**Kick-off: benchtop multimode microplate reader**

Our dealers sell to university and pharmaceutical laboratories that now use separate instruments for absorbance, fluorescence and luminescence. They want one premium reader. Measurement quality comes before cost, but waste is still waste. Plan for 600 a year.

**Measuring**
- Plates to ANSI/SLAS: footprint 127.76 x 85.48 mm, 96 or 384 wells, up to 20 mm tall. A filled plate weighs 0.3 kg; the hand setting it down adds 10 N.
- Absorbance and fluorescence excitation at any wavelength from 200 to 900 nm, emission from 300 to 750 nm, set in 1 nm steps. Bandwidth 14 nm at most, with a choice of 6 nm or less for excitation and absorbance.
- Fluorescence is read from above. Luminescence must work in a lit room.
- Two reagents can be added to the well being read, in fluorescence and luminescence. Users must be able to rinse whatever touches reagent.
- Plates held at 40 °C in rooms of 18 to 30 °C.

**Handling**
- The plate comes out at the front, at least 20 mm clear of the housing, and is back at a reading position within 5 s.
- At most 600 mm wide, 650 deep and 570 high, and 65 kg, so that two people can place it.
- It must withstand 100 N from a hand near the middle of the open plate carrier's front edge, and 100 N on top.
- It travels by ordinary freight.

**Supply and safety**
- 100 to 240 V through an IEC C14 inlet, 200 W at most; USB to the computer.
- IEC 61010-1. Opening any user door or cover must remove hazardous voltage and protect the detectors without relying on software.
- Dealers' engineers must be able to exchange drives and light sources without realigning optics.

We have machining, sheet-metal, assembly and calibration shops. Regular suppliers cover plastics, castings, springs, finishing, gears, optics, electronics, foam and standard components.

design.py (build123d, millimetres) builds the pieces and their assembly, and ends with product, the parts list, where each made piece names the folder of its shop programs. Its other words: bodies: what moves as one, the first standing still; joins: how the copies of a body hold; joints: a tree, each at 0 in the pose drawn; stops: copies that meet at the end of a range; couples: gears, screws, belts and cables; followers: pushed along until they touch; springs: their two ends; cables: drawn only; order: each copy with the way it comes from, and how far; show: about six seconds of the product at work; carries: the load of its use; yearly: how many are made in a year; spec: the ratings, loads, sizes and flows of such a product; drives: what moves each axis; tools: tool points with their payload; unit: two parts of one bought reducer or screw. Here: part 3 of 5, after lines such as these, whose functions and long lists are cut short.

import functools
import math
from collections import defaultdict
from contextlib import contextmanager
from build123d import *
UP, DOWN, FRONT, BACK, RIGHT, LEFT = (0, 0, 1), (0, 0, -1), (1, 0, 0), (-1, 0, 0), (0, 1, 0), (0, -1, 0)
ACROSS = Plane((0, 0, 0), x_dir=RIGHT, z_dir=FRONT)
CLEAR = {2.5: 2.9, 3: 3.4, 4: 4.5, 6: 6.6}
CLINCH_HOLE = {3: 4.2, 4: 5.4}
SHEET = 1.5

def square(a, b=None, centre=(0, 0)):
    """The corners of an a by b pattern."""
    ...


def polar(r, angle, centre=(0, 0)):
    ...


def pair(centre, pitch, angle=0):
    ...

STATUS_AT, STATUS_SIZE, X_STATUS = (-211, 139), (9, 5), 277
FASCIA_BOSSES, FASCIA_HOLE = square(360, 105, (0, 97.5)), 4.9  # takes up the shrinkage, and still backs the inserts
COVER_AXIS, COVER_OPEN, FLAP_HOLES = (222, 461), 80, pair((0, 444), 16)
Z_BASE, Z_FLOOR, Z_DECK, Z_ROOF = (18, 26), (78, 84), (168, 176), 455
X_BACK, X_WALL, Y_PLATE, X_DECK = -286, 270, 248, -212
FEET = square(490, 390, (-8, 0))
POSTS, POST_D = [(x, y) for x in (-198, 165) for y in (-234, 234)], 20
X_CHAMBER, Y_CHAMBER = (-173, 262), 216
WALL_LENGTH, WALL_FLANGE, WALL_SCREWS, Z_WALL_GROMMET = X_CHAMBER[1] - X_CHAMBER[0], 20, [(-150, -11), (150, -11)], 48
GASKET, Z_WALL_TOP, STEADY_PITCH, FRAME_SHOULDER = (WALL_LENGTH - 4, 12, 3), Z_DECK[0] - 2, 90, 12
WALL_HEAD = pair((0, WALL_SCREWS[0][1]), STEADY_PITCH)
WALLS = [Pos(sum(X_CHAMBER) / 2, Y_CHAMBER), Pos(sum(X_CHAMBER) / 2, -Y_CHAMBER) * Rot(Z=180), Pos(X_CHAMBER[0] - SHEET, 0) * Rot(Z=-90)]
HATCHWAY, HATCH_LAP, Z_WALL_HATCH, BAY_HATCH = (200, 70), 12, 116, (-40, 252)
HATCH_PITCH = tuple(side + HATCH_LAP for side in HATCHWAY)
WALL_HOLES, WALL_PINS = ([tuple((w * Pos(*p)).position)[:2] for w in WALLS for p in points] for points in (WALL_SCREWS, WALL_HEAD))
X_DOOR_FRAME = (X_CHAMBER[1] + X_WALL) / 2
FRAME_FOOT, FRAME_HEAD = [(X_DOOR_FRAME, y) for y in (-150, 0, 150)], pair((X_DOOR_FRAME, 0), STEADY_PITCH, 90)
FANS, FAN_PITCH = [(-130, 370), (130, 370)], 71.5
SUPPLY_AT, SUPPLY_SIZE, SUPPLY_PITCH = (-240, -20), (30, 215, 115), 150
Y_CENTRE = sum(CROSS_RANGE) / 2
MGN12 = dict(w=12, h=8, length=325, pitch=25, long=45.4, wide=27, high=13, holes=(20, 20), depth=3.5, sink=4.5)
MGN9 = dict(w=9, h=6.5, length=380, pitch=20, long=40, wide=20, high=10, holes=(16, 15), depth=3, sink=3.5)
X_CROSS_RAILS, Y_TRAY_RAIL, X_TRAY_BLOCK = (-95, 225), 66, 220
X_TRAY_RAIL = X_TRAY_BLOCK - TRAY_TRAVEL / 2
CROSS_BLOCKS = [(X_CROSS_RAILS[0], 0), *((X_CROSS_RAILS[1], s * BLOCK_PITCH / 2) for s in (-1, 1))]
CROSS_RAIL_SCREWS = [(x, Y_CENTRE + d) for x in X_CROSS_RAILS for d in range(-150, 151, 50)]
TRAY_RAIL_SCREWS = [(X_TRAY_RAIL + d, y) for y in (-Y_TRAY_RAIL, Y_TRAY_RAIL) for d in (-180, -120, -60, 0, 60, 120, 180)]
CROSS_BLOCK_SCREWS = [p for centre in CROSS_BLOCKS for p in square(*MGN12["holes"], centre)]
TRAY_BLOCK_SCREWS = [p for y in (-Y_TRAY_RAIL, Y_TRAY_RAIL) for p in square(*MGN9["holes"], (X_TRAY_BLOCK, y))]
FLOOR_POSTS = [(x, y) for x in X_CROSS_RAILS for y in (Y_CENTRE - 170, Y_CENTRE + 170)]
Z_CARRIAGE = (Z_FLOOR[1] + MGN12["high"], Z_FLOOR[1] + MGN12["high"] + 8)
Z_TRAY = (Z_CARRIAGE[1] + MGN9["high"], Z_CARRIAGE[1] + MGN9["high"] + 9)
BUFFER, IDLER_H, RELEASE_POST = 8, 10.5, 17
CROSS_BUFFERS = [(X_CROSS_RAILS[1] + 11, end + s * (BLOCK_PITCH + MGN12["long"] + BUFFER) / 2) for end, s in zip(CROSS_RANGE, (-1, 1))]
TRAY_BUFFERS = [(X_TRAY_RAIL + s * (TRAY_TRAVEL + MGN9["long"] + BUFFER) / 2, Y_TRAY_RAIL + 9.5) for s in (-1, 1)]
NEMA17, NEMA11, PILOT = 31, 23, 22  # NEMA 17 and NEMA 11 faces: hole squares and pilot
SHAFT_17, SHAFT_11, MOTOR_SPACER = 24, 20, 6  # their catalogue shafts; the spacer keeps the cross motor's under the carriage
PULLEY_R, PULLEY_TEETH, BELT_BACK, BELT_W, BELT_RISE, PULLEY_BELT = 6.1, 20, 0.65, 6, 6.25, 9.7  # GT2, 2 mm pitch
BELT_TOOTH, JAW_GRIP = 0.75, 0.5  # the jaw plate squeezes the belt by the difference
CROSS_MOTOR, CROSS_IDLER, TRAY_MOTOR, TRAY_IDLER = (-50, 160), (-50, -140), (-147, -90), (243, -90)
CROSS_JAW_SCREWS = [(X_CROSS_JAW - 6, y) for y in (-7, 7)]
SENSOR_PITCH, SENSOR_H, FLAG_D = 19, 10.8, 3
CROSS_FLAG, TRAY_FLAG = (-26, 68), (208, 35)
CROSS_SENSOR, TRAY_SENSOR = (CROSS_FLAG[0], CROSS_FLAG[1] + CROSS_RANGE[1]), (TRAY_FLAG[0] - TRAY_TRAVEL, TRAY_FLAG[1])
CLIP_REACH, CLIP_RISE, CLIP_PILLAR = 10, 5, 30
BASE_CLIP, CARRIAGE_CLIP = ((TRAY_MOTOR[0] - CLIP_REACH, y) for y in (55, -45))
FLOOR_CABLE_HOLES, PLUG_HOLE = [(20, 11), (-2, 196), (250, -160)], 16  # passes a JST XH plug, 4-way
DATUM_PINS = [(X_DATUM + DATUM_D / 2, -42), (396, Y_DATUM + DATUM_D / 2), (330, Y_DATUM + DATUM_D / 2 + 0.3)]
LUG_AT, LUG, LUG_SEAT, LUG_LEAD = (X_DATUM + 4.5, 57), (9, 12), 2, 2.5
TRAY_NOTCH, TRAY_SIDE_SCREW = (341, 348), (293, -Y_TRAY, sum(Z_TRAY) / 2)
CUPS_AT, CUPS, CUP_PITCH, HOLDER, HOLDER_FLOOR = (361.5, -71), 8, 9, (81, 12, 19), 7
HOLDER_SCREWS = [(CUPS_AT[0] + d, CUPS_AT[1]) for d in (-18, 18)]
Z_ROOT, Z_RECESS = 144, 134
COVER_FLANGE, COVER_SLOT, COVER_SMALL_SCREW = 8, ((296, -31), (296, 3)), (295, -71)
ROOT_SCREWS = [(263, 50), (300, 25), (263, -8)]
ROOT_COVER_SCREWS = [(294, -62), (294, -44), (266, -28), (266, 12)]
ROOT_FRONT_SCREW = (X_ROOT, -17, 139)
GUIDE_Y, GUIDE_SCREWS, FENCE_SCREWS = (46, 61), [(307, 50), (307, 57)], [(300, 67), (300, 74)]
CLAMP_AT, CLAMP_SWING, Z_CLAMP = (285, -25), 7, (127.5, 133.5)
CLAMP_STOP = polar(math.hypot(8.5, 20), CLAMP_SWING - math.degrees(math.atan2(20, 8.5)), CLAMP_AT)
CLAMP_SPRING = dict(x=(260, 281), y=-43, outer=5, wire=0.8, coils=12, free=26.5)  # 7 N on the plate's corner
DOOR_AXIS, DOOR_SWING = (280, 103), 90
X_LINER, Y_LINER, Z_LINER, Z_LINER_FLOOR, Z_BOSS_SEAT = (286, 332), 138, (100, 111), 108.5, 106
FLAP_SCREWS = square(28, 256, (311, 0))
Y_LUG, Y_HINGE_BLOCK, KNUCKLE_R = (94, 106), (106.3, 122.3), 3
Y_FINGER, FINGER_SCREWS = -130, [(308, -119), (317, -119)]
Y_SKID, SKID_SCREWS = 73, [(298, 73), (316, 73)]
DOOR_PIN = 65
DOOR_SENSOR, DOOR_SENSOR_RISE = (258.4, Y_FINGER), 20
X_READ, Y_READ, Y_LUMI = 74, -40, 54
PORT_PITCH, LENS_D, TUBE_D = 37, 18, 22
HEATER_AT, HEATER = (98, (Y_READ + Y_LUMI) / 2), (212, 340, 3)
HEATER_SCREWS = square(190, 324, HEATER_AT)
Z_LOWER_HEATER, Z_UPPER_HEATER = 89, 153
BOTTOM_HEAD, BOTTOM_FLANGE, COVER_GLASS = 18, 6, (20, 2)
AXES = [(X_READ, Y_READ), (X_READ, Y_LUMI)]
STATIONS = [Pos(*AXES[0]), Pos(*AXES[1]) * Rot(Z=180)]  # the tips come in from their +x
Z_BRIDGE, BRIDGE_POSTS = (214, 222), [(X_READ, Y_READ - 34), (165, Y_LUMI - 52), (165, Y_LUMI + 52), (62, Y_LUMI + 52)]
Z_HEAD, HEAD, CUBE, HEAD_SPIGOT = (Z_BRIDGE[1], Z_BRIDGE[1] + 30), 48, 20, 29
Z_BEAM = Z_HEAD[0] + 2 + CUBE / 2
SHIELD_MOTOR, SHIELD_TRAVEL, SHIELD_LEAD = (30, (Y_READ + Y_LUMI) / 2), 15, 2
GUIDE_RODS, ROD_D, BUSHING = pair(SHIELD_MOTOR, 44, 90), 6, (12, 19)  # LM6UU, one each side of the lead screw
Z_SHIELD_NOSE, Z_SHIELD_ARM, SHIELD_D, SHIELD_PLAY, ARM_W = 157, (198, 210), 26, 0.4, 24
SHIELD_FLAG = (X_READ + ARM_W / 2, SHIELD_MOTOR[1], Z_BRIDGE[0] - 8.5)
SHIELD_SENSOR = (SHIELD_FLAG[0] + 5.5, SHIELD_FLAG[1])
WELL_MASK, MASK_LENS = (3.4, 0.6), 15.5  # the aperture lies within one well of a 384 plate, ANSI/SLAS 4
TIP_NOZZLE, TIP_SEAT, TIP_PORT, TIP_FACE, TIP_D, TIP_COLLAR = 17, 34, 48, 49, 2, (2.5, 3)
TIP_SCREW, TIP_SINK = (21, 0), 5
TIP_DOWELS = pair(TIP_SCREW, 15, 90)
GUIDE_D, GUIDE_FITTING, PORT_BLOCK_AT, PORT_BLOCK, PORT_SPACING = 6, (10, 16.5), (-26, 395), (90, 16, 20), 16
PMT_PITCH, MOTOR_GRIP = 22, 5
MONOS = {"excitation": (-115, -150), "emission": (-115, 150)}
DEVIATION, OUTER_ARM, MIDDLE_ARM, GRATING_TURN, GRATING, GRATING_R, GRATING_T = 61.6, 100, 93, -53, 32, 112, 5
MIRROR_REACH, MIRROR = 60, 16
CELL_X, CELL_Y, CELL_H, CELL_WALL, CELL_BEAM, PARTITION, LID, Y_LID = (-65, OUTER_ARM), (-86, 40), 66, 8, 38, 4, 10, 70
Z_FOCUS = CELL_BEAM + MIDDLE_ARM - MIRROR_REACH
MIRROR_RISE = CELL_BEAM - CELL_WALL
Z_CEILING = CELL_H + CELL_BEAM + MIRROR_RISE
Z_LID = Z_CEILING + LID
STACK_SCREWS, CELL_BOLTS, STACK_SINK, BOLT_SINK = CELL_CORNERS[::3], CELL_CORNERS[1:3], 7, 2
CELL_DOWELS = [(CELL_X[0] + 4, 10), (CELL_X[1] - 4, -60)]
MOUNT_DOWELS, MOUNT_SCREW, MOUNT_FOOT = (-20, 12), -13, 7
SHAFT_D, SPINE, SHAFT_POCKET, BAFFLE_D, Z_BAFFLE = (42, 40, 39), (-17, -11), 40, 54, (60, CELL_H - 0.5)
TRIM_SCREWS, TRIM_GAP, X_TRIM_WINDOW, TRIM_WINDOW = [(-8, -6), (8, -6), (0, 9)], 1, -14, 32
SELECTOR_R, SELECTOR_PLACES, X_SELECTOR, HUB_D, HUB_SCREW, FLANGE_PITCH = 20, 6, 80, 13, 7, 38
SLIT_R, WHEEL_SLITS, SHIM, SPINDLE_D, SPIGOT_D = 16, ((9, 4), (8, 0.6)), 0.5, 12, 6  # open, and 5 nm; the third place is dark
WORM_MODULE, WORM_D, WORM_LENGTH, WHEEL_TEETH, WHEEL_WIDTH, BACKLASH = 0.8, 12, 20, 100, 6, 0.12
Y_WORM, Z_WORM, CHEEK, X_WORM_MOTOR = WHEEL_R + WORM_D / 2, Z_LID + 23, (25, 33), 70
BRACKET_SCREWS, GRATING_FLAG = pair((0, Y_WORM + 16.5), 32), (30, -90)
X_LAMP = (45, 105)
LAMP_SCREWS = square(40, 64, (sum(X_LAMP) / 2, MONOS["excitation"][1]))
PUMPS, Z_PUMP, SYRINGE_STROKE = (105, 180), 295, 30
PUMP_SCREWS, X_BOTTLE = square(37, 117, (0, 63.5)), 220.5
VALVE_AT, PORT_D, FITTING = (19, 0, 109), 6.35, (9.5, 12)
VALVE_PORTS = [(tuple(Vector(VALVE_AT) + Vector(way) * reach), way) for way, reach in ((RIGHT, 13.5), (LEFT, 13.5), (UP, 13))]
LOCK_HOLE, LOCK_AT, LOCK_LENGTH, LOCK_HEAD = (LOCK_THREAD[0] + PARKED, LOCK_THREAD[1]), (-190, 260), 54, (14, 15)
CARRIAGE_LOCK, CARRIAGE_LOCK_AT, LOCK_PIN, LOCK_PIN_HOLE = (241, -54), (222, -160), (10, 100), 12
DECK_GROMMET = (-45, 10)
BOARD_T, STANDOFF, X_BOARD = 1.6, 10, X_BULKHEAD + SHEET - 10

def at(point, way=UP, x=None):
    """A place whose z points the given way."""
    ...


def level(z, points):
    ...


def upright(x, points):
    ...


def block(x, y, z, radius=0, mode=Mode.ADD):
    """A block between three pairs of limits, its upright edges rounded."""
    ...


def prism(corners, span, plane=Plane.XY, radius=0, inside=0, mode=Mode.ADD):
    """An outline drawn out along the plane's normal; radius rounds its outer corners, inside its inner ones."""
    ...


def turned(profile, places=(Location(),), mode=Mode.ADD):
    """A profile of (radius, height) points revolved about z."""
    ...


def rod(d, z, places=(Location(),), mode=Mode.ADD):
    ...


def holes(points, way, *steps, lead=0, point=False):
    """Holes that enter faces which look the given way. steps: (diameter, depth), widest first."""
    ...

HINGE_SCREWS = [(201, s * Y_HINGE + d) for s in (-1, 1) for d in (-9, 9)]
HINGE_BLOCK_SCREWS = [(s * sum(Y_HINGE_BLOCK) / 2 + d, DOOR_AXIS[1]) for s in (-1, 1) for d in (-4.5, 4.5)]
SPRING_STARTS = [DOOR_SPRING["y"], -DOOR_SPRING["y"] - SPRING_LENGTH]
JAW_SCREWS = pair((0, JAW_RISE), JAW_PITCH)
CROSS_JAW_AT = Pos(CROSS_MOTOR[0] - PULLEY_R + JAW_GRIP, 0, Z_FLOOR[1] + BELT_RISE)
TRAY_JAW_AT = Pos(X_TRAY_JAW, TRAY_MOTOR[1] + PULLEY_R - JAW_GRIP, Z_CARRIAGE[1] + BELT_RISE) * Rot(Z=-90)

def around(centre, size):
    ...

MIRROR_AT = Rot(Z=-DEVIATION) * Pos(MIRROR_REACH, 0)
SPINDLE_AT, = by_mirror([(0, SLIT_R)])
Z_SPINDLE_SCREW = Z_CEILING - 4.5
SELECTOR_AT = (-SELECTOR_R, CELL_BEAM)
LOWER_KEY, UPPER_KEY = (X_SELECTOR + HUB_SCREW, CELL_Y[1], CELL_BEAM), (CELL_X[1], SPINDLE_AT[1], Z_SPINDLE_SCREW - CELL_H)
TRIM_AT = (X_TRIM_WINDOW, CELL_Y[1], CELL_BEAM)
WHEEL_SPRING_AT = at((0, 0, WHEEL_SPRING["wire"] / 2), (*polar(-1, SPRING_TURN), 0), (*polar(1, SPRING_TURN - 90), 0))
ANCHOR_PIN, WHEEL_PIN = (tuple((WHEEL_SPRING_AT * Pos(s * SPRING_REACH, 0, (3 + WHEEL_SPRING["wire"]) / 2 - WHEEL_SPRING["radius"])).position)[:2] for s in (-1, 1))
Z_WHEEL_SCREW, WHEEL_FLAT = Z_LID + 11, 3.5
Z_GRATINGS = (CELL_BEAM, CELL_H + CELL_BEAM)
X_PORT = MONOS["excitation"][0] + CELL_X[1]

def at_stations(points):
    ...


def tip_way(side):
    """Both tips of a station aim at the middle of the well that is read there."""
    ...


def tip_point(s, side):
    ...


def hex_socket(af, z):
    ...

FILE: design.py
def make_screw(kind, m, length):
    key, tip = {2.5: 2, 3: 2.5, 4: 3, 6: 5}[m], 0.12 * m
    shank = [(0, -length), (m / 2 - tip, -length), (m / 2, tip - length)]
    with BuildPart() as screw:
        if kind == "Cap":
            r = {2.5: 2.25, 3: 2.75, 4: 3.5, 6: 5}[m]
            turned(shank + [(m / 2, 0), (r, 0), (r, 0.9 * m), (r - 0.08 * m, m), (0, m)])
            hex_socket(key, (0.45 * m, m))
        elif kind == "Button":
            r, h = 0.95 * m, 0.55 * m
            turned(shank + [(m / 2, 0), (r, 0), (r, 0.15 * h), (0.91 * r, 0.4 * h), (0.42 * r, h), (0, h)])
            hex_socket(key - 0.5, (0.3 * h, h))
        elif kind == "Flat":
            turned(shank + [(m / 2, -0.62 * m), (1.12 * m, 0), (0, 0)])
            hex_socket(key - 0.5, (-0.44 * m, 0))
        else:
            turned(shank + [(m / 2, 0), (0, 0)])
            hex_socket(m / 2, (-0.39 * length, 0))
    return screw.part


def make_ring(bore, outside, low, high):
    with BuildPart() as ring:
        turned([(bore / 2, low), (outside / 2, low), (outside / 2, high), (bore / 2, high)])
    return ring.part


def make_disc(d, length):
    with BuildPart() as disc:
        rod(d, (0, length))
    return disc.part


def make_dowel(d, length):
    with BuildPart() as pin:
        turned([(0, 0), (0.4 * d, 0), (d / 2, 0.1 * d), (d / 2, length - 0.1 * d), (0.4 * d, length), (0, length)])
    return pin.part


def make_nut(m, af, height):
    with BuildPart() as nut:
        with BuildSketch():
            RegularPolygon(af / 2, 6, major_radius=False)
            Circle(m / 2, mode=Mode.SUBTRACT)
        extrude(amount=height)
    return nut.part


def make_clinch_nut(m):
    r, h = {3: (3.15, 1.5), 4: (3.95, 2)}[m]
    with BuildPart() as nut:
        turned([(m / 2, -0.9), (CLINCH_HOLE[m] / 2, -0.9), (CLINCH_HOLE[m] / 2, 0), (r, 0), (r, h), (m / 2, h)])
    return nut.part


def make_e_clip():
    with BuildPart() as clip:
        turned([(2, 0), (4.5, 0), (4.5, 0.7), (2, 0.7)])
        block((0, 5), (-1.67, 1.67), (0, 0.7), mode=Mode.SUBTRACT)
    return clip.part


def make_stud_mount(d, height, m, stud):
    """A rubber foot, a buffer or a pot magnet on a threaded stud."""
    with BuildPart() as mount:
        turned([(0, -stud), (m / 2, -stud), (m / 2, 0), (d / 2, 0), (d / 2, 0.8 * height), (0.45 * d, height), (0, height)])
    return mount.part


def make_pillar(length):
    with BuildPart() as pillar:
        with BuildSketch():
            RegularPolygon(3.5, 6, major_radius=False)
        extrude(amount=length)
        rod(4, (-6, 0))
        holes([(0, 0, length)], UP, (4, 10))
    return pillar.part


def make_shoulder_screw(shoulder):
    with BuildPart() as screw:
        turned([(0, -5), (2, -5), (2, 0), (2.5, 0), (2.5, shoulder), (4, shoulder), (4, shoulder + 2.5), (0, shoulder + 2.5)])
        hex_socket(2.5, (shoulder + 0.7, shoulder + 2.5))
    return screw.part


def make_tube_fitting(thread=PORT_D):
    """A flangeless nut for 1.6 tube."""
    (d, high), r = FITTING, thread / 2
    with BuildPart() as nut:
        turned([(0.8, -6), (r, -6), (r, 0), (d / 2, 0), (d / 2, high), (0.8, high)])
    return nut.part


def make_guide_fitting():
    """A push-in fitting, M5, with a hexagon socket inside."""
    (d, high), r = GUIDE_FITTING, GUIDE_D / 2
    with BuildPart() as fitting:
        turned([(1.4, -4), (2.5, -4), (2.5, 0), (3.75, 0), (3.75, 2.5), (d / 2, 2.5), (d / 2, high), (r, high), (r, 4.5), (2, 4.5), (1.4, 2.5)])
    return fitting.part


def make_carriage_lock():
    """Shoulder screw ISO 7379; its shoulder stands on z = 0."""
    d, long = LOCK_PIN
    with BuildPart() as screw:
        turned([(0, -13), (3.2, -13), (4, -12.2), (4, 0), (d / 2, 0), (d / 2, long), (8, long), (8, long + 6.4), (7.4, long + 7), (0, long + 7)])
        hex_socket(5, (long + 2.8, long + 7))
    return screw.part


def make_grommet(hole, wall, bore):
    r, lip = hole / 2, hole / 14
    with BuildPart() as grommet:
        turned([(bore / 2, -wall - 2), (r, -wall - 2), (r + lip, -wall), (r, -wall), (r, 0), (r + 2, 0), (r + 2, 2), (bore / 2, 2)])
    return grommet.part


def make_rail(size):
    """A profile rail along x, on z = 0."""
    w, h, half = size["w"] / 2, size["h"], size["length"] / 2
    flank = [(w, 0), (w, h - 3), (w - 0.8, h - 2.5), (w - 0.8, h - 1.5), (w, h - 1), (w, h)]
    count = round(size["length"] / size["pitch"])
    with BuildPart() as rail:
        prism(flank + [(-y, z) for y, z in flank[::-1]], (-half, half), ACROSS)
        holes([((k - (count - 1) / 2) * size["pitch"], 0, h) for k in range(count)], UP, (6, size["sink"]), (3.5, h))
    return rail.part


def make_rail_block(size):
    w, h, top = size["w"] / 2 + 0.03, size["h"], size["high"]
    flank = [(w, 0), (w, h - 2.98), (w - 0.8, h - 2.48), (w - 0.8, h - 1.52), (w, h - 1.02), (w, h + 0.2)]
    with BuildPart() as runner:
        block((-size["long"] / 2, size["long"] / 2), (-size["wide"] / 2, size["wide"] / 2), (size["w"] / 3 - 1, top - 0.4))
        block((-size["long"] / 2 + 5, size["long"] / 2 - 5), (-size["wide"] / 2, size["wide"] / 2), (top - 1, top))
        prism(flank + [(-y, z) for y, z in flank[::-1]], (-30, 30), ACROSS, mode=Mode.SUBTRACT)
        holes(level(top, square(*size["holes"])), UP, (3, size["depth"] + 0.5))
    return runner.part


def stepper_case(side, length):
    """The face is z = 0, the socket on the -y side."""
    h, cut = side / 2, side / 12
    corners = [(h, cut - h), (h, h - cut), (h - cut, h), (cut - h, h), (-h, h - cut), (-h, cut - h), (cut - h, -h), (h - cut, -h)]
    prism(corners, (-length, 0)) if side > 30 else block((-h, h), (-h, h), (-length, 0), 2)
    block((-6, 6), (-h - 5, -h + 1), (-length + 1, -length + 8))
    turned([(0, 0), (PILOT / 2, 0), (PILOT / 2, 1.7), (PILOT / 2 - 0.3, 2), (0, 2)])
    holes([(0, 0, 2)], UP, (5.04, length - 4))


def make_nema17():
    with BuildPart() as motor:
        stepper_case(42, 40)
        holes(level(0, square(NEMA17)), UP, (3, 5))
    return motor.part


def make_nema11():
    with BuildPart() as motor:
        stepper_case(28, 45)
        holes(level(0, square(NEMA11)), UP, (2.5, 4))
    return motor.part


def make_encoder_motor():
    """A NEMA 11 with an index encoder under a cap at its rear."""
    with BuildPart() as motor:
        add(make_nema11())
        rod(24, (-55, -45))
        block((-5, 5), (-15, -10), (-53, -47))
    return motor.part


def make_rotor(shaft, flat=True):
    with BuildPart() as rotor:
        turned([(0, -33), (2.5, -33), (2.5, shaft - 0.3), (2.2, shaft), (0, shaft)])
        if flat:
            block((-3, 3), (2, 3), (3, shaft), mode=Mode.SUBTRACT)
    return rotor.part


def make_lead_nut():
    with BuildPart() as nut:
        turned([(2.53, 3), (10.5, 3), (10.5, 0), (4, 0), (4, -6), (2.53, -6)])
        holes(level(3, pair((0, 0), 15)), UP, (3, 3))
    return nut.part


def make_pulley():
    with BuildPart() as pulley:
        turned([(2.5, 0), (8, 0), (8, 6), (PULLEY_R, 6), (PULLEY_R, 13.4), (8, 13.4), (8, 14.5), (2.5, 14.5)])
        rod(1.2, (6, 13.4), [Pos(*polar(PULLEY_R - 0.15, 360 / PULLEY_TEETH * k)) for k in range(PULLEY_TEETH)], Mode.SUBTRACT)
        holes([(0, 8, 3.2)], RIGHT, (3, 7))
    return pulley.part


def make_idler():
    with BuildPart() as idler:
        turned([(2.53, 2), (9, 2), (9, 3), (PULLEY_R, 3), (PULLEY_R, 9.5), (9, 9.5), (9, 10.3), (2.53, 10.3)])
    return idler.part


def make_idler_race():
    with BuildPart() as race:
        turned([(1.55, 0), (4, 0), (4, 1.9), (2.5, 1.9), (2.5, IDLER_H), (1.55, IDLER_H)])
    return race.part


def make_belt(span):
    with BuildPart() as belt:
        with BuildSketch(Plane.XY.offset(-BELT_W / 2)):
            SlotCenterToCenter(span, 2 * (PULLEY_R + BELT_BACK))
            Rectangle(span, 2 * (PULLEY_R - BELT_TOOTH), mode=Mode.SUBTRACT)
            with Locations(*pair((0, 0), span)):
                Circle(PULLEY_R, mode=Mode.SUBTRACT)
        extrude(amount=BELT_W)
    return belt.part


def make_slot_sensor():
    with BuildPart() as sensor:
        block((-12.3, 12.3), (-3.2, 3.2), (0, 3), 3)
        block((-6, 6), (-3.2, 3.2), (0, SENSOR_H))
        block((-2.5, 2.5), (-4, 4), (3.2, SENSOR_H), mode=Mode.SUBTRACT)
        holes(level(3, pair((0, 0), SENSOR_PITCH)), UP, (3.3, 3))
    return sensor.part


def make_bearing_ring(outer):
    track = [(5.75, 0), (5.75, 2), (6.1, 2), (6.1, 4), (5.75, 4), (5.75, 6)]
    with BuildPart() as ring:
        turned([(9.5, 0), *((r + 0.05, z + 0.01 * (z == 4) - 0.01 * (z == 2)) for r, z in track), (9.5, 6)] if outer else [(4, 0), *track, (4, 6)])
    return ring.part


def make_flanged_outer_ring():
    with BuildPart() as ring:
        turned([(4.3, 0), (8, 0), (8, 4), (9, 4), (9, 5), (4.3, 5)])
    return ring.part


def make_coupling():
    with BuildPart() as coupling:
        turned([(2.5, 0), (4, 0), (4, 1), (7, 1), (7, 8), (6, 8), (6, 13), (7, 13), (7, 21), (2.5, 21)])
        holes([(0, 7, 4.5), (0, 7, 17)], RIGHT, (3, 6))
    return coupling.part


def make_grating():
    """Its vertex is the origin."""
    h = GRATING / 2
    with BuildPart() as grating:
        block((-GRATING_T, 3), (-h, h), (-h, h))
        with Locations((GRATING_R, 0, 0)):
            Sphere(GRATING_R, rotation=(90, 0, 0), mode=Mode.SUBTRACT)
    return grating.part


def make_relay_mirror():
    """A prism whose silvered face looks toward -x and up."""
    h = MIRROR / 2
    with BuildPart() as mirror_prism:
        prism([(-h, -h), (h, -h), (h, h)], (-h, h), Plane.XZ)
    return mirror_prism.part


def make_lens(focus):
    """Plano-convex fused silica, with a flat land for its ring."""
    radius, clear = 0.46 * focus, LENS_D / 2 - 1.5
    with BuildPart() as lens:
        with Locations((0, 0, 4 - math.sqrt(radius ** 2 - clear ** 2))):
            Sphere(radius, rotation=(90, 0, 0))
        split(bisect_by=Plane.XY.offset(4))
        rod(LENS_D, (0, 4))
    return lens.part


def make_beam_splitter():
    with BuildPart() as cube:
        block((-CUBE / 2, CUBE / 2), (-CUBE / 2, CUBE / 2), (0, CUBE))
    return cube.part


def make_photomultiplier():
    with BuildPart() as module:
        block((-15, 15), (-15, 15), (0, 80), 2)
        holes([(0, 0, 0)], DOWN, (16, 1.5))
        holes(level(0, square(PMT_PITCH)), DOWN, (3, 6))
    return module.part


def make_flash_lamp():
    with BuildPart() as lamp:
        turned([(0, -38), (11, -38), (13, -36), (13, -8), (15, -8), (15, 0), (22, 0), (22, 3), (14, 3), (14, 32), (0, 32)])
        holes(level(3, pair((0, 0), PORT_PITCH)), UP, (CLEAR[3], 3))
    return lamp.part


def make_dispenser_tip():
    """Its collar stands on z = 0. It is short enough to pass the bends of its guide hose."""
    (collar, high), r, end = TIP_COLLAR, TIP_D / 2, TIP_NOZZLE - TIP_SEAT
    with BuildPart() as tip:
        turned([(0.2, end), (0.6, end), (0.6, end + 3), (r, end + 4.5), (r, 0), (collar / 2, 0), (collar / 2, high - 1), (0.8, high), (0.2, high)])
    return tip.part


def make_cup_strip():
    cups = [Pos((k - (CUPS - 1) / 2) * CUP_PITCH, 0) for k in range(CUPS)]
    with BuildPart() as strip:
        block((cups[0].position.X, cups[-1].position.X), (-1.5, 1.5), (10.5, 12))
        turned([(0, 0), (3.6, 0), (4.1, 11), (4.1, 12.5), (0, 12.5)], cups)
        turned([(0, 1), (3, 1), (3.45, 12.5), (0, 12.5)], cups, Mode.SUBTRACT)
    return strip.part

def make_pump():
    """The face is x = 0; syringe and valve stand before it."""
    with BuildPart() as pump:
        block((-82, 0), (-22.5, 22.5), (0, 127))
        block((0, 32), (-10, 10), (96, 122))
        rod(10, (-13.5, 13.5), [at(VALVE_AT, RIGHT)])
        for point, way in VALVE_PORTS:
            holes([point], way, (PORT_D, 6.6))
        holes([(32, 0, 109)], FRONT, (12.06, 22))
        block((-12, 0), (-4, 4), (8, 16 + SYRINGE_STROKE), mode=Mode.SUBTRACT)
        turned([(0, 49), (5, 49), (5, 96), (0, 96)], [Pos(19, 0)])
        holes([(19, 0, 49)], DOWN, (4.66, 44))
        holes(upright(0, PUMP_SCREWS), FRONT, (3, 7))
    return pump.part


def make_pump_plunger():
    """Drawn pushed home."""
    with BuildPart() as plunger:
        block((-10, 23), (-3.95, 3.95), (8 + SYRINGE_STROKE, 16 + SYRINGE_STROKE))
        rod(4.6, (16 + SYRINGE_STROKE, 92), [Pos(19, 0)])
    return plunger.part


def make_valve_plug():
    with BuildPart() as plug:
        rod(12, (10.1, 33), [at((0, 0, 109), FRONT)])
        block((32, 34), (-0.75, 0.75), (100, 118), mode=Mode.SUBTRACT)
    return plug.part


def make_bottle():
    with BuildPart() as bottle:
        turned([(0, 0), (23, 0), (23, 62), (12, 74), (14, 74), (14, 86), (2, 86), (2, 84), (11, 84), (11, 73), (22, 61), (22, 1), (0, 1)])
    return bottle.part


def make_hinge_leaf():
    """The fixed half of a torque hinge, about its pin."""
    low = Z_ROOF - COVER_AXIS[1]
    with BuildPart() as leaf:
        block((-28, 0), (-15, 15), (low, low + 2))
        rod(10, (-15, 15), [at((0, 0, 0), RIGHT)])
        block((-5.5, 6), (-9, 9), (-7, 7), mode=Mode.SUBTRACT)
        rod(5, (-9, 9), [at((0, 0, 0), RIGHT)])
        holes([(HINGE_SCREWS[0][0] - COVER_AXIS[0], y, low + 2) for y in (-9, 9)], UP, (CLEAR[4], 2))
    return leaf.part


def make_hinge_flap():
    with BuildPart() as flap:
        block((-1, 1), (-8.9, 8.9), (-9, 0))
        block((-1, 1), (-15, 15), (-24, -8))
        rod(10, (-8.9, 8.9), [at((0, 0, 0), RIGHT)])
        holes([(0, 9, 0)], RIGHT, (5, 18))
        holes([(1, y, z - COVER_AXIS[1]) for y, z in FLAP_HOLES], FRONT, (CLEAR[4], 2))
    return flap.part


def make_reed_switch():
    with BuildPart() as reed:
        block((-14, 14), (-4, 4), (0, 3), 1)
        block((-4.5, 4.5), (-4, 4), (0, 6))
        holes(level(3, pair((0, 0), 16)), UP, (3.3, 3))
    return reed.part


def make_led():
    with BuildPart() as led:
        turned([(0, 0), (1.9, 0), (1.9, 1), (1.5, 1), (1.5, 3.7), (1, 4.8), (0, 5.2)])
        for x in (-1.5, 1):
            block((x, x + 0.5), (-0.25, 0.25), (-4, 0))
    return led.part


def make_supply():
    (a, b), high = around((0, 0), SUPPLY_SIZE[:2]), SUPPLY_SIZE[2]
    with BuildPart() as supply:
        block(a, b, (0, high))
        block((a[0] + 1, 0), (b[1] - 14, b[1] - 1), (8, high - 8), mode=Mode.SUBTRACT)  # the terminals, under their cover
        block((-9.5, -4.5), (b[1] - 1, b[1]), (8, high - 8), mode=Mode.SUBTRACT)
        holes(level(0, pair((0, 0), SUPPLY_PITCH, 90)), DOWN, (4, 5))
    return supply.part


def make_fan():
    with BuildPart() as fan:
        block((-40, 40), (-40, 40), (0, 25), 4)
        turned([(16, 0), (38, 0), (38, 25), (16, 25)], mode=Mode.SUBTRACT)
        with Locations((0, 0, 12.5)), PolarLocations(27, 7):
            Box(24, 22, 1.2, rotation=(40, 0, 0))
        holes(level(0, square(FAN_PITCH)), DOWN, (CLEAR[4], 25))
    return fan.part


def make_mains_inlet():
    """IEC 60320 C14 with switch, two fuses and filter; the panel's outer face is z = 0."""
    with BuildPart() as inlet:
        block((-25, 25), (-28, 28), (0, 3), 4)
        block((-14, 14), (-24, 24), (-55, 0), 1.5)
        prism([(-12, -21), (12, -21), (12, -9), (7, -4), (-7, -4), (-12, -9)], (-14, 3), mode=Mode.SUBTRACT)
        block((-9, 9), (10, 21), (3, 6))
        holes(level(3, pair((0, 0), 40)), UP, (CLEAR[3], 3))
    return inlet.part


def make_usb_socket():
    with BuildPart() as socket:
        block((-17, 17), (-8, 8), (0, 8), 3)
        block((-9, 9), (-8, 8), (0, 26))
        block((-4.2, 4.2), (-3.9, 3.9), (0, 9), mode=Mode.SUBTRACT)
        holes(level(0, pair((0, 0), 26)), DOWN, (3, 8))
    return socket.part


def make_cable_clip():
    """Its screw stands at the origin, and the cable runs along y."""
    with BuildPart() as clip:
        block((-5, CLIP_REACH), (-5, 5), (0, SHEET))
        rod(2 * CLIP_RISE - 0.2, (-5, 5), [at((CLIP_REACH, 0, CLIP_RISE), RIGHT)])
        holes([(CLIP_REACH, 5, CLIP_RISE)], RIGHT, (6.8, 10))
        holes([(0, 0, SHEET)], UP, (4.3, SHEET))
    return clip.part


def make_earth_lug():
    with BuildPart() as lug:
        block((-4, 14), (-4, 4), (0, 0.8), 3)
        holes([(0, 0, 0.8)], UP, (4.3, 0.8))
    return lug.part


# ---- Where each copy stands, in the order of assembly
# Set screws and all screws on the stage go in with medium thread locker.

PLACES, BODIES, JOINS, ORDER, SCREWS = defaultdict(list), defaultdict(list, frame=[]), [], [], {}
bench = [ORDER]
HERE = Location()
CLEAR_AWAY = 600


def copy(name, place, body="frame"):
    PLACES[name].append(place)
    BODIES[body].append(f"{name}-{len(PLACES[name])}")
    return BODIES[body][-1]


def step(copies, way, travel=CLEAR_AWAY):
    bench[-1].append({"put": copies, "from": [round(v, 5) for v in way], "travel": travel} if bench[-1] else {"put": copies})


def z_of(place):
    return tuple(Plane(place).z_dir)


def fit(name, places=HERE, way=None, body="frame", travel=CLEAR_AWAY, join=None):
    """Puts copies in from the given way, or along their own z, and names the first."""
    places = [places] if isinstance(places, Location) else places
    copies = [copy(name, p, body) for p in places]
    step(copies, way or z_of(places[0]), travel)
    JOINS.extend([c, *join] for c in copies if join)
    return copies[0]


def unit(way, *parts, travel=CLEAR_AWAY):
    """The parts of one bought unit: (name, place, body)."""
    copies = [copy(*part) for part in parts]
    step(copies, way, travel)
    return copies


def screws(kind, m, length, points, way, body="frame", frame=HERE, travel=0):
    name = f"{kind} screw M{m}x{length}"
    SCREWS[name] = (kind, m, length)
    fit(name, [frame * at(p, way) for p in points], body=body, travel=travel or length + 2)


def set_screw(m, length, frame, tip, z, body):
    """A set screw along the frame's y, its tip at that radius."""
    screws("Set", m, length, [(0, tip + length, z)], RIGHT, body, frame)


def clinch(m, points, way, sheet, frame=HERE, body="frame"):
    fit(f"Clinch nut M{m}", [frame * at(p, way) for p in points], body=body, travel=5, join=(sheet, "press"))


def inserts(m, points, way, piece, body="frame", frame=HERE):
    fit(f"Insert M{m}", [frame * at(p, way) for p in points], body=body, travel=10, join=(piece, "press"))


@contextmanager
def aside(name, way, travel=CLEAR_AWAY):
    """What is fitted inside is built on the bench and then put in as one."""
    bench.append([])
    yield
    steps = bench.pop()
    bench[-1].append({"group": name, "steps": steps})
    step([f"@{name}"], way, travel)


def pushed_aside(copies, by):
    """For the last step these are moved out of the way."""
    bench[-1][-1]["aside"] = {c: list(by) for c in copies}


def sensor(point, way, angle, body="frame", frame=HERE, length=8, name="Slot sensor"):
    place = frame * at(point, way, (*polar(1, angle), 0))
    fit(name, place, body=body)
    screws("Button", 3, length, level(3, pair((0, 0), SENSOR_PITCH)), UP, body, place)


def hatch(sheet, place):
    """The place is the middle of the hand hole, on the side where the hatch lies. None opens without a tool."""
    clinch(4, level(-SHEET, square(*HATCH_PITCH)), DOWN, sheet, place)
    fit("Hatch", place, travel=40)
    screws("Button", 4, 6, level(SHEET, square(*HATCH_PITCH)), UP, frame=place)


def cable_clip(place, body="frame"):
    fit("Cable clip", place, body=body)
    screws("Button", 4, 8, [(0, 0, SHEET)], UP, body, place)


def earth(place):
    """The lug lies on bare metal, and the washer locks its screw."""
    fit("Earth lug", place)
    fit("Toothed washer", place * Pos(0, 0, 0.8))


def lens(place, holder, name="Condenser", body="frame"):
    """The place is the lens's seat, looking out of it."""
    fit(name, place, body=body)
    fit("Lens ring", place * Pos(0, 0, 4), body=body, join=(holder, "press"))


def belt_motor(name, place, pulley_z, body, spacer=False):
    with aside(f"{name} drive", DOWN):
        unit(UP, ("Stage motor", place, body), ("Stage motor rotor", place, f"{name} rotor"))
        if spacer:
            fit("Motor spacer", place, body=body)
        fit("Pulley", place * Pos(0, 0, pulley_z), body=f"{name} rotor")
        set_screw(3, 6, place, 2, pulley_z + 3.2, f"{name} rotor")


def belt(name, a, b, z, body):
    place = Pos((a[0] + b[0]) / 2, (a[1] + b[1]) / 2, z) * Rot(Z=90 * (a[0] == b[0]))
    bench[-1].append({"put": [copy(name, place, body)], "in_place": "wound"})


def fibre_port(place, ferrule=True):
    fit("Fibre port", place)
    screws("Cap", 3, 10, level(4, pair((0, 0), PORT_PITCH)), UP, frame=place)
    if ferrule:
        fit("Fibre ferrule", place, travel=16)
        set_screw(3, 4, place * Rot(Z=-90), 4, 10, "frame")


def fit_frame():
    fit("Base plate")
    fit("Foot", [at(p, DOWN) for p in level(Z_BASE[0], FEET)])
    fit("Floor post", [Pos(*p) for p in level(Z_BASE[1], FLOOR_POSTS)])
    screws("Flat", 6, 20, level(Z_BASE[0], FLOOR_POSTS), DOWN)
    cable_clip(Pos(*BASE_CLIP, Z_BASE[1]))


def fit_heater(z, side):
    """side: 1 if the foil lies above the plate."""
    with aside(f"heater {side}", (0, 0, -side)):
        plate = fit("Heater plate" if side > 0 else "Lower heater plate", Pos(0, 0, z))
        foil = fit("Heater foil", Pos(0, 0, z + HEATER[2] if side > 0 else z - 0.5), (0, 0, side), join=(plate, "glue"))
        fit("Heater foam", Pos(0, 0, z + HEATER[2] + 0.5 if side > 0 else z - 4.5), (0, 0, side), join=(foil, "glue"))


def fit_chamber_floor():
    low, top = Z_FLOOR
    with aside("chamber floor", UP):
        fit("Chamber floor")
        fit("Floor grommet", [Pos(*p) for p in level(top, FLOOR_CABLE_HOLES)])
        with aside("bottom head", DOWN):
            place = at((X_READ, Y_READ, low), DOWN, FRONT)
            head, glass = fit("Bottom head", place), COVER_GLASS[1] - BOTTOM_HEAD
            lens(place * at((0, 0, glass + 9), DOWN), head)
            fit("Cover glass", place * at((0, 0, glass), DOWN), join=(head, "glue"))
        fit("Photodiode board", place * Pos(0, 0, BOTTOM_FLANGE))
        screws("Button", 3, 12, level(BOTTOM_FLANGE + BOARD_T, pair((0, 0), PORT_PITCH)), UP, frame=place)
        belt_motor("cross", Pos(*CROSS_MOTOR, low - MOTOR_SPACER), top - low + MOTOR_SPACER + BELT_RISE - PULLEY_BELT, "frame", spacer=True)
        screws("Cap", 3, 16, level(top, square(NEMA17, centre=CROSS_MOTOR)), UP)
        unit(UP, ("Idler race", Pos(*CROSS_IDLER, top), "frame"), ("Idler", Pos(*CROSS_IDLER, top), "cross idler"))
        screws("Button", 3, 22, level(top + IDLER_H, [CROSS_IDLER]), UP)
        fit("Lock nut M3", at((*CROSS_IDLER, low), DOWN))
        for x in X_CROSS_RAILS:
            unit(UP, ("Cross rail", Pos(x, Y_CENTRE, top) * Rot(Z=90), "frame"), *(("Cross block", Pos(*p, top) * Rot(Z=90), "carriage") for p in CROSS_BLOCKS if p[0] == x))
        for covered in (False, True):
            screws("Cap", 3, 8, level(top + MGN12["h"] - MGN12["sink"], [p for p in CROSS_RAIL_SCREWS if (abs(p[1]) < 50) == covered]), UP)
        pushed_aside(BODIES["carriage"], (0, 70, 0))
        fit("Buffer", [Pos(*p) for p in level(top, CROSS_BUFFERS)])
        sensor((*CROSS_SENSOR, top), UP, 0)
        fit("Spacer 20", [Pos(*p) for p in level(top, pair(DOOR_SENSOR, SENSOR_PITCH, 90))])
        sensor((*DOOR_SENSOR, top + DOOR_SENSOR_RISE), UP, 90, length=28, name="Door switch")
        fit("Spacer 5", [Pos(*p) for p in level(top, HEATER_SCREWS)])
        fit_heater(Z_LOWER_HEATER, -1)
        screws("Button", 3, 12, level(Z_LOWER_HEATER + HEATER[2], HEATER_SCREWS), UP)
    screws("Cap", 6, 16, level(top, FLOOR_POSTS), UP)
    belt("Cross belt", CROSS_MOTOR, CROSS_IDLER, top + BELT_RISE, "frame")


def fit_carriage():
    (low, top), body = Z_CARRIAGE, "carriage"
    fit("Cross jaw", CROSS_JAW_AT, body=body)
    fit("Jaw plate", CROSS_JAW_AT, FRONT, body, travel=5)
    screws("Button", 3, 8, upright(2, JAW_SCREWS), FRONT, body, CROSS_JAW_AT)
    with aside("carriage", UP):
        plate = fit("Cross carriage", body=body)
        fit("Flag pin 16", Pos(*CROSS_FLAG, top - 16.5), DOWN, body, join=(plate, "press"))
        belt_motor("tray", Pos(*TRAY_MOTOR, low) * Rot(Z=180), top - low + BELT_RISE - PULLEY_BELT, body)
        screws("Cap", 3, 12, level(top, square(NEMA17, centre=TRAY_MOTOR)), UP, body)
        unit(UP, ("Idler race", Pos(*TRAY_IDLER, top), body), ("Idler", Pos(*TRAY_IDLER, top), "tray idler"))
        fit("Release post", Pos(*TRAY_IDLER, top + IDLER_H), body=body)
        screws("Cap", 3, 40, level(top + IDLER_H + RELEASE_POST, [TRAY_IDLER]), UP, body)
        fit("Lock nut M3", at((*TRAY_IDLER, low), DOWN), body=body)
        fit("Clip post", at((*CARRIAGE_CLIP, low), DOWN), body=body)
        cable_clip(at((*CARRIAGE_CLIP, low - CLIP_PILLAR), DOWN, FRONT), body)
        for y in (-Y_TRAY_RAIL, Y_TRAY_RAIL):
            unit(UP, ("Tray rail", Pos(X_TRAY_RAIL, y, top), body), ("Tray block", Pos(X_TRAY_BLOCK, y, top), "tray"))
        screws("Cap", 3, 8, level(top + MGN9["h"] - MGN9["sink"], TRAY_RAIL_SCREWS), UP, body)
        pushed_aside(BODIES["tray"], (-70, 0, 0))
        fit("Buffer", [Pos(*p) for p in level(top, TRAY_BUFFERS)], body=body)
        sensor((*TRAY_SENSOR, top - 2), UP, 90, body)
    screws("Cap", 3, 8, level(top - 3.2, CROSS_BLOCK_SCREWS), UP, body)
    screws("Cap", 3, 16, level(top, CROSS_JAW_SCREWS), UP, body)
    belt("Tray belt", TRAY_MOTOR, TRAY_IDLER, top + BELT_RISE, body)


def fit_tray():
    (low, top), body = Z_TRAY, "tray"
    with aside("tray", UP):
        tray = fit("Tray", body=body)
        fit("Flag pin 16", Pos(*TRAY_FLAG, top - 16.5), DOWN, body, join=(tray, "press"))
        fit("Datum pin", [Pos(*p) for p in level(top, DATUM_PINS)], body=body, join=(tray, "press"))
        fit("Stop pin", Pos(*CLAMP_STOP, low), body=body, join=(tray, "press"))
        fit("Clamp pivot", Pos(*CLAMP_AT, low + 0.5), body=body, join=(tray, "press"))
        fit("Clamp lever", body="clamp")
        fit("Clamp spring", at((CLAMP_SPRING["x"][0], CLAMP_SPRING["y"], sum(Z_CLAMP) / 2), FRONT), BACK, body)
        fit("Plate guide", body=body)
        fit("Tray root", body=body)
        fit("Corner lug", Pos(*LUG_AT, top - LUG_SEAT), body=body)
        screws("Cap", 3, 10, level(low + 3.4, ROOT_SCREWS + [LUG_AT]), DOWN, body)
        screws("Cap", 3, 12, level(low + 3.4, GUIDE_SCREWS), DOWN, body)
        fit("Plate fence", body=body)
        screws("Button", 3, 6, level(top + 1, FENCE_SCREWS), UP, body)
        fit("Root cover", body=body)
        screws("Cap", 3, 6, level(Z_ROOT + 1, ROOT_COVER_SCREWS), UP, body)
        screws("Button", 2.5, 5, level(Z_ROOT + 1, [COVER_SMALL_SCREW]), UP, body)
        screws("Cap", 3, 6, [ROOT_FRONT_SCREW], FRONT, body)
        screws("Button", 3, 6, [TRAY_SIDE_SCREW], LEFT, body)
        holder = fit("Cup holder", Pos(*CUPS_AT, top), body=body)
        screws("Flat", 3, 12, level(top + HOLDER_FLOOR, HOLDER_SCREWS), UP, body)
        fit("Cup strip", Pos(*CUPS_AT, top + HOLDER_FLOOR), body=body, join=(holder, "rests"))
        fit("Plate adapter", body=body, join=(tray, "rests"))
    screws("Cap", 3, 8, level(top - 3.7, TRAY_BLOCK_SCREWS), UP, body)
    fit("Tray jaw", TRAY_JAW_AT, body=body)
    fit("Jaw plate", TRAY_JAW_AT, body=body)
    screws("Button", 3, 12, upright(2, JAW_SCREWS), FRONT, body, TRAY_JAW_AT)


def fit_chamber():
    for k, (place, way) in enumerate(zip(WALLS, (RIGHT, LEFT, BACK))):
        with aside(f"wall {k + 1}", way):
            wall = fit("Chamber wall", place)
            clinch(4, level(Z_BASE[1] + SHEET, WALL_SCREWS), UP, wall, place)
            fit("Deck gasket", place * Pos(0, WALL_HEAD[0][1], Z_WALL_TOP), join=(wall, "glue"))
            fit("Grommet" if k > 1 else "Blind grommet", place * at((0, SHEET, Z_WALL_GROMMET), RIGHT), travel=10)
            hatch(wall, place * (at((0, 0, Z_WALL_HATCH), LEFT, FRONT) if k > 1 else at((0, SHEET, Z_WALL_HATCH), RIGHT, FRONT)))
    screws("Cap", 4, 12, level(Z_BASE[0], WALL_HOLES), DOWN)
    fit("Deck post", [Pos(*p) for p in level(Z_BASE[1], POSTS)])
    screws("Flat", 6, 20, level(Z_BASE[0], POSTS), DOWN)
    with aside("deck", UP):
        deck = fit("Optical deck")
        fit("Spacer 12", [Pos(*p) for p in level(Z_UPPER_HEATER + HEATER[2], HEATER_SCREWS)], DOWN)
        fit_heater(Z_UPPER_HEATER, 1)
        screws("Button", 3, 20, level(Z_UPPER_HEATER, HEATER_SCREWS), DOWN)
        fit("Deck grommet", Pos(*DECK_GROMMET, Z_DECK[1]))
        fit("Deck plug", Pos(*LOCK_HOLE, Z_DECK[1]))
        fit("Lock plug", Pos(*CARRIAGE_LOCK, Z_DECK[1]))
        fit("Cell dowel", [Pos(x + u, y + v, Z_DECK[1] - 5) for x, y in MONOS.values() for u, v in CELL_DOWELS], join=(deck, "press"))
        fit("Wall pin", [Pos(*p) for p in level(Z_DECK[1] - 14, WALL_PINS)], join=(deck, "press"))
        fit("Guide rod", [Pos(*p) for p in level(Z_DECK[0], GUIDE_RODS)], join=(deck, "press"))
    screws("Cap", 6, 16, level(Z_DECK[1], POSTS), UP)


def fit_door():
    x, z = DOOR_AXIS
    opened = Pos(x, 0, z) * Rot(Y=DOOR_SWING) * Pos(-x, 0, -z)
    with aside("front", FRONT):
        frame = fit("Door frame")
        fit("Door seal", Pos(X_WALL, 0, 0), FRONT, join=(frame, "glue"))
        fit("Deck gasket", Pos(X_DOOR_FRAME, 0, Z_WALL_TOP) * Rot(Z=90), join=(frame, "glue"))
        fit("Status lamp", at((X_CHAMBER[1] - 1, *STATUS_AT), FRONT), BACK, join=(frame, "glue"))
        blocks = [fit("Hinge block", Pos(x, s * sum(Y_HINGE_BLOCK) / 2, z), FRONT) for s in (-1, 1)]
        screws("Cap", 3, 10, upright(X_CHAMBER[1] + 3.2, HINGE_BLOCK_SCREWS), BACK)
        fit("Door spring", [Pos(x, y, z) for y in SPRING_STARTS], FRONT)
        with aside("door", FRONT):
            fit("Door liner", body="door")
            fit("Door skid", body="door")
            screws("Cap", 3, 8, level(Z_TRAY[0] - 3.5, SKID_SCREWS), UP, "door")
            with aside("flap", DOWN):
                inserts(3, level(Z_BOSS_SEAT, FLAP_SCREWS), UP, fit("Door flap", opened, body="door"), "door")
            screws("Button", 3, 6, level(Z_LINER_FLOOR, FLAP_SCREWS), UP, "door")
            fit("Door finger", body="door")
            screws("Button", 3, 6, level(Z_LINER_FLOOR + SHEET, FINGER_SCREWS), UP, "door")
        for s, hinge in zip((-1, 1), blocks):
            fit("Door pin", at((x, s * Y_HINGE_BLOCK[1], z), (0, -s, 0)), (0, s, 0), travel=DOOR_PIN + 5, join=(hinge, "press"))
        with aside("fascia", FRONT):
            fascia = fit("Fascia")
            inserts(4, upright(X_WALL, FASCIA_BOSSES), BACK, fascia)
            fit("Status window", at((X_STATUS, *STATUS_AT), BACK, RIGHT), join=(fascia, "glue"))
        screws("Cap", 4, 14, upright(X_CHAMBER[1], FASCIA_BOSSES), BACK)
    screws("Cap", 4, 16, level(Z_BASE[0], FRAME_FOOT), DOWN)
    fit("Frame screw", [Pos(*p) for p in level(Z_WALL_TOP, FRAME_HEAD)], travel=20)  # their heads stand 2 clear of the deck


def wheel_motor(motor, rotor, body):
    """The places look along the shaft from the motor's face; the flange lies between that and the cell."""
    way = tuple(-Plane(motor).z_dir)
    with aside(f"{body} motor", way, 60):
        unit(way, ("Wheel motor", motor, "frame"), ("Wheel motor rotor", rotor, body))
        fit("Motor flange", motor)
        screws("Button", 2.5, 5, level(SHEET, square(NEMA11)), UP, frame=motor)
    screws("Cap", 3, 8, level(0, pair((0, 0), FLANGE_PITCH)), DOWN, frame=motor)


def fit_selector(cell, body):
    disc, motor = cell * at((X_SELECTOR, *SELECTOR_AT), FRONT, RIGHT), cell * at((CELL_X[1] + SHEET, *SELECTOR_AT), BACK, UP)
    with aside(body, UP):
        wheel = fit("Blocking wheel", disc, body=body)
        fit("Blocking filter", [disc * Pos(*polar(SELECTOR_R, 360 / SELECTOR_PLACES * k), 0.1) for k in range(4)], BACK, body, join=(wheel, "glue"))
    bench[-1][-1] = {"put": [f"@{body}"], "path": [[-10, 0, 0], [0, 0, CLEAR_AWAY]]}
    wheel_motor(motor, motor, body)
    screws("Set", 3, 4, [(6, 0, HUB_SCREW)], FRONT, body, disc, travel=70)
    screws("Set", 4, 4, [LOWER_KEY], RIGHT, frame=cell)


def fit_mirror(name, place, holder):
    """The place stands on the floor or hangs from the lid."""
    fit("Mount dowel", [place * Pos(x, 0, -4) for x in MOUNT_DOWELS], join=(holder, "press"))
    with aside(name, z_of(place)):
        mount = fit("Mirror mount", place)
        fit("Relay mirror", place * Pos(0, 0, MIRROR_RISE), join=(mount, "glue"))
    screws("Cap", 3, 12, [(MOUNT_SCREW, 0, MOUNT_FOOT)], UP, frame=place)


def fit_cell(piece, cell, high, slit):
    """Gives the cell and the place of its port."""
    box, port = fit(piece, cell), cell * at((CELL_X[1], 0, CELL_BEAM), FRONT, UP)
    fit("Cell dowel", [cell * Pos(*p) for p in level(high - 5, CELL_DOWELS)], join=(box, "press"))
    fit("Trim plug", cell * at(TRIM_AT, RIGHT), travel=15)
    fit(slit, port)
    return box, port


def fit_upper_cell(name, cell):
    _, port = fit_cell("Upper cell", cell, Z_CEILING - CELL_H, "Slit")
    if name == "emission":
        with aside("fluorescence detector", FRONT):
            fit("Detector plate", port)
            fit("Photomultiplier", port * Pos(0, 0, 8))
            screws("Cap", 3, 8, level(3.5, square(PMT_PITCH)), DOWN, frame=port)
        screws("Cap", 3, 14, level(8, pair((0, 0), PORT_PITCH)), UP, frame=port)
    else:
        fibre_port(port * Pos(0, 0, SHIM))
    middle = cell * MIRROR_AT * Pos(0, 0, PARTITION)
    fit("Middle slit", middle)
    screws("Button", 3, 6, level(SHIM, pair((0, 0), PORT_PITCH)), UP, frame=middle)


def fit_shaft(name, turn, body):
    back, along = SPINE[0], tuple(Plane(turn).x_dir)
    with aside(f"{name} shaft", UP):
        shaft = fit("Grating shaft", turn, body=body)
        fit("Light baffle", turn * Pos(0, 0, Z_BAFFLE[0]), body=body, join=(shaft, "press"))
        for k, z in enumerate(Z_GRATINGS, 1):
            place = turn * Pos(0, 0, z)
            screws("Set", 3, 8, upright(back, TRIM_SCREWS), BACK, body, place)
            with aside(f"{name} grating {k}", along):
                holder = fit("Grating holder", place, body=body)
                fit("Grating", place, along, body, join=(holder, "glue"))
            fit("Wave washer", place * at((back, 0, 0), BACK), body=body)
            screws("Button", 3, 12, [(back - 0.5, 0, 0)], BACK, body, place)
    return shaft


SLIT_MOTOR = MIRROR_AT * at((0, SLIT_R, Z_LID + SHEET), DOWN, FRONT)


def fit_slit_wheel(origin, body):
    axis = origin * Pos(*SPINDLE_AT)
    wheel_motor(origin * SLIT_MOTOR, axis * at((0, 0, Z_LID + SHEET), DOWN, RIGHT), body)
    with aside(body, DOWN):
        fit("Slit spindle", axis, body=body)
        fit("Slit wheel", axis * Pos(0, 0, Z_FOCUS) * Rot(Z=-DEVIATION - 90), DOWN, body)
        screws("Button", 4, 8, [(0, 0, Z_FOCUS)], DOWN, body, axis)
    screws("Set", 3, 4, [(6, 0, Z_SPINDLE_SCREW)], FRONT, body, axis)


def fit_worm(name, origin):
    axis, body = origin * Pos(0, Y_WORM, Z_WORM), f"{name} worm"
    with aside(f"{name} drive", RIGHT, 30):
        bracket = fit("Worm bracket", axis)
        worm = fit("Worm", axis * at((0, 0, 0), FRONT, RIGHT), BACK, body)
        for s in (-1, 1):
            place = axis * at((s * (CHEEK[1] - 4), 0, 0), (s, 0, 0))
            outer, inner = unit((s, 0, 0), ("Worm bearing", place, "frame"), ("Worm bearing race", place, body))
            JOINS.extend([[outer, bracket, "press"], [inner, worm, "press"]])
        fit("E-clip", axis * at((-CHEEK[1] - 1, 0, 0), BACK, DOWN), UP, body)
        coupling = axis * at((CHEEK[1] + 1, 0, 0), FRONT, RIGHT)
        fit("Coupling", coupling, body=body)
        unit(FRONT, ("Grating motor", axis * at((X_WORM_MOTOR, 0, 0), BACK, RIGHT), "frame"), ("Grating motor rotor", axis * at((X_WORM_MOTOR, 0, 0), BACK, LEFT), body))
        screws("Cap", 3, 10, upright(X_WORM_MOTOR - 6, square(NEMA17)), BACK, frame=axis)
        set_screw(3, 4, coupling, 2.5, 4.5, body)
        set_screw(3, 4, coupling, 2, 17, body)
    screws("Cap", 4, 10, level(Z_LID + 4, BRACKET_SCREWS), UP, frame=origin)


def fit_monochromator(name):
    """Screwed together and trimmed on the bench, then dowelled to the deck."""
    origin, body, lit = Pos(*MONOS[name], Z_DECK[1]), f"{name} gratings", name == "excitation"
    turn, upper = origin * Rot(Z=GRATING_TURN), origin * Pos(0, 0, CELL_H)
    with aside(f"{name} monochromator", UP):
        box, port = fit_cell("Monochromator cell", origin, CELL_H, "Lamp slit" if lit else "Slit")
        fibre_port(port * Pos(0, 0, SHIM), ferrule=not lit)
        fit_mirror(f"{name} mirror 1", origin * MIRROR_AT * Pos(0, 0, CELL_WALL), box)
        fit_selector(origin, f"{name} filters")
        outer, inner = unit(UP, ("Shaft bearing", origin * Pos(0, 0, 2), "frame"), ("Shaft bearing race", origin * Pos(0, 0, 2), body))
        shaft = fit_shaft(name, turn, body)
        JOINS.extend([[outer, box, "press"], [inner, shaft, "press"]])
        with aside(f"{name} upper cell", UP):
            fit_upper_cell(name, upper)
        _, inner = unit(UP, ("Shaft bearing", origin * Pos(0, 0, Z_CEILING), "frame"), ("Shaft bearing race", origin * Pos(0, 0, Z_CEILING), body))
        JOINS.append([inner, shaft, "press"])
        fit("Preload spring", origin * Pos(0, 0, Z_CEILING + 6))
        with aside(f"{name} lid", UP):
            lid = fit("Excitation lid" if lit else "Monochromator lid", origin * Pos(0, 0, Z_CEILING))
            fit_mirror(f"{name} mirror 2", origin * MIRROR_AT * Pos(0, 0, Z_CEILING) * Rot(X=180), lid)
            if lit:
                fit_slit_wheel(origin, f"{name} slits")
        screws("Set", 4, 4, [UPPER_KEY], FRONT, frame=upper)
        screws("Cap", 6, 80, level(Z_LID - STACK_SINK, STACK_SCREWS), UP, frame=origin)
        fit("Anchor pin", origin * Pos(*ANCHOR_PIN, Z_LID - 5), join=(lid, "press"))
        fit("Wheel spring", origin * Pos(0, 0, Z_LID) * WHEEL_SPRING_AT, UP)
        sensor((*polar(*GRATING_FLAG), Z_LID), UP, GRATING_FLAG[1], frame=origin)
        with aside(f"{name} worm wheel", UP):
            wheel = fit("Worm wheel", origin * Pos(0, 0, Z_WORM), body=body)
            fit("Flag pin 20", origin * Pos(*polar(*GRATING_FLAG), Z_WORM + WHEEL_WIDTH / 2 - 20), body=body, join=(wheel, "press"))
            fit("Wheel pin", origin * Pos(*WHEEL_PIN, Z_WORM + WHEEL_WIDTH / 2 - 24), body=body, join=(wheel, "press"))
        set_screw(4, 5, turn * Rot(Z=90), WHEEL_FLAT, Z_WHEEL_SCREW, body)
        fit_worm(name, origin)
    screws("Cap", 6, 150, level(Z_LID - BOLT_SINK, CELL_BOLTS), UP, frame=origin)


LAMP_AT = Pos(X_LAMP[0], MONOS["excitation"][1], Z_DECK[1] + CELL_BEAM)


def fit_lamp():
    long = X_LAMP[1] - X_LAMP[0]
    mouth = LAMP_AT * at((X_PORT + 0.5 - X_LAMP[0], 0, 0), FRONT, RIGHT)
    with aside("lamp", FRONT, 60):
        housing = fit("Lamp housing", LAMP_AT)
        fit("Lamp tube", mouth, BACK, join=(housing, "press"))
        lens(LAMP_AT * at((long - 49, 0, 0), FRONT), housing)
        fit("Flash lamp", LAMP_AT * at((long, 0, 0), FRONT, RIGHT))
        screws("Cap", 3, 8, upright(long + 3, pair((0, 0), PORT_PITCH)), FRONT, frame=LAMP_AT)
    screws("Cap", 4, 14, level(Z_DECK[1] + 8, LAMP_SCREWS), UP)


def tip_places(s):
    return [station * at(tip_point(s, side), tip_way(side)) for station in STATIONS for side in (-1, 1)]


def fit_tips(arm, body):
    fit("Holder dowel", [Pos(*p) for p in level(Z_SHIELD_ARM[0] - 4, at_stations(TIP_DOWELS))], DOWN, body, join=(arm, "press"))
    holders = [fit("Tip holder", station, DOWN, body) for station in STATIONS]
    screws("Cap", 4, 14, level(Z_SHIELD_ARM[1] - TIP_SINK, at_stations([TIP_SCREW])), UP, body)
    for k, (port, seat) in enumerate(zip(tip_places(TIP_PORT), tip_places(TIP_SEAT))):
        fit("Guide fitting", port, body=body, travel=10)
        fit("Dispenser tip", seat, body=body, travel=55, join=(holders[k // 2], "rests"))

def fit_shields():
    body = "shield"
    with aside("shields", DOWN):
        arm = fit("Shield arm", body=body)
        fit("Ball bushing", [Pos(*p) for p in level(Z_SHIELD_ARM[1] + 2 - BUSHING[1], GUIDE_RODS)], body=body, join=(arm, "press"))
        fit("Flag pin 14", at(SHIELD_FLAG, FRONT) * Pos(0, 0, -6), body=body, join=(arm, "press"))
        fit("Light shield", STATIONS[0] * Rot(Z=-90), DOWN, body, join=(arm, "press"))
        mask = fit("Luminescence shield", STATIONS[1] * Rot(Z=-90), DOWN, body, join=(arm, "press"))
        lens(Pos(*AXES[1], Z_SHIELD_NOSE + MASK_LENS), mask, body=body)
        fit_tips(arm, body)
    screws("Button", 3, 16, level(Z_SHIELD_ARM[0], pair(SHIELD_MOTOR, 15)), DOWN, body)


def fit_read_head():
    (low, top), axis = Z_BRIDGE, Pos(*AXES[0])
    fit("Head post", [Pos(*p) for p in level(Z_DECK[1], BRIDGE_POSTS)])
    with aside("read head", UP):
        fit("Bridge")
        with aside("objective", DOWN):
            tube = fit("Top lens tube", axis * Pos(0, 0, low - 4))
            lens(axis * at((0, 0, low - 28), DOWN), tube, "Lens")
            fit("Beam splitter", axis * Pos(0, 0, Z_HEAD[0] + 2), join=(tube, "glue"))
        with aside("top head", UP):
            fit("Top head")
            fibre_port(axis * at((-HEAD / 2, 0, Z_BEAM), BACK, RIGHT))
            fibre_port(axis * Pos(0, 0, Z_HEAD[1]))
            reference = axis * at((HEAD / 2, 0, Z_BEAM), FRONT, RIGHT)
            fit("Photodiode board", reference)
            screws("Button", 3, 6, level(BOARD_T, pair((0, 0), PORT_PITCH)), UP, frame=reference)
        screws("Flat", 3, 20, level(low - 4, pair(AXES[0], PORT_PITCH, 90)), DOWN)
        fit("Luminescence tube", Pos(*AXES[1], low - 4), DOWN)
        screws("Flat", 3, 10, level(low - 4, pair(AXES[1], PORT_PITCH, 90)), DOWN)
        sensor((*SHIELD_SENSOR, low), DOWN, 90)  # sees the shields at the top of their stroke
        motor = at((*SHIELD_MOTOR, top), DOWN, RIGHT)
        unit(UP, ("Shield motor", motor, "frame"), ("Shield screw", motor, "shield screw"), ("Shield nut", Pos(*SHIELD_MOTOR, Z_SHIELD_ARM[1]), "shield"))
        screws("Cap", 2.5, 8, level(top - MOTOR_GRIP, square(NEMA11, centre=SHIELD_MOTOR)), DOWN)
        fit_shields()
    screws("Flat", 4, 16, level(top, BRIDGE_POSTS), UP)
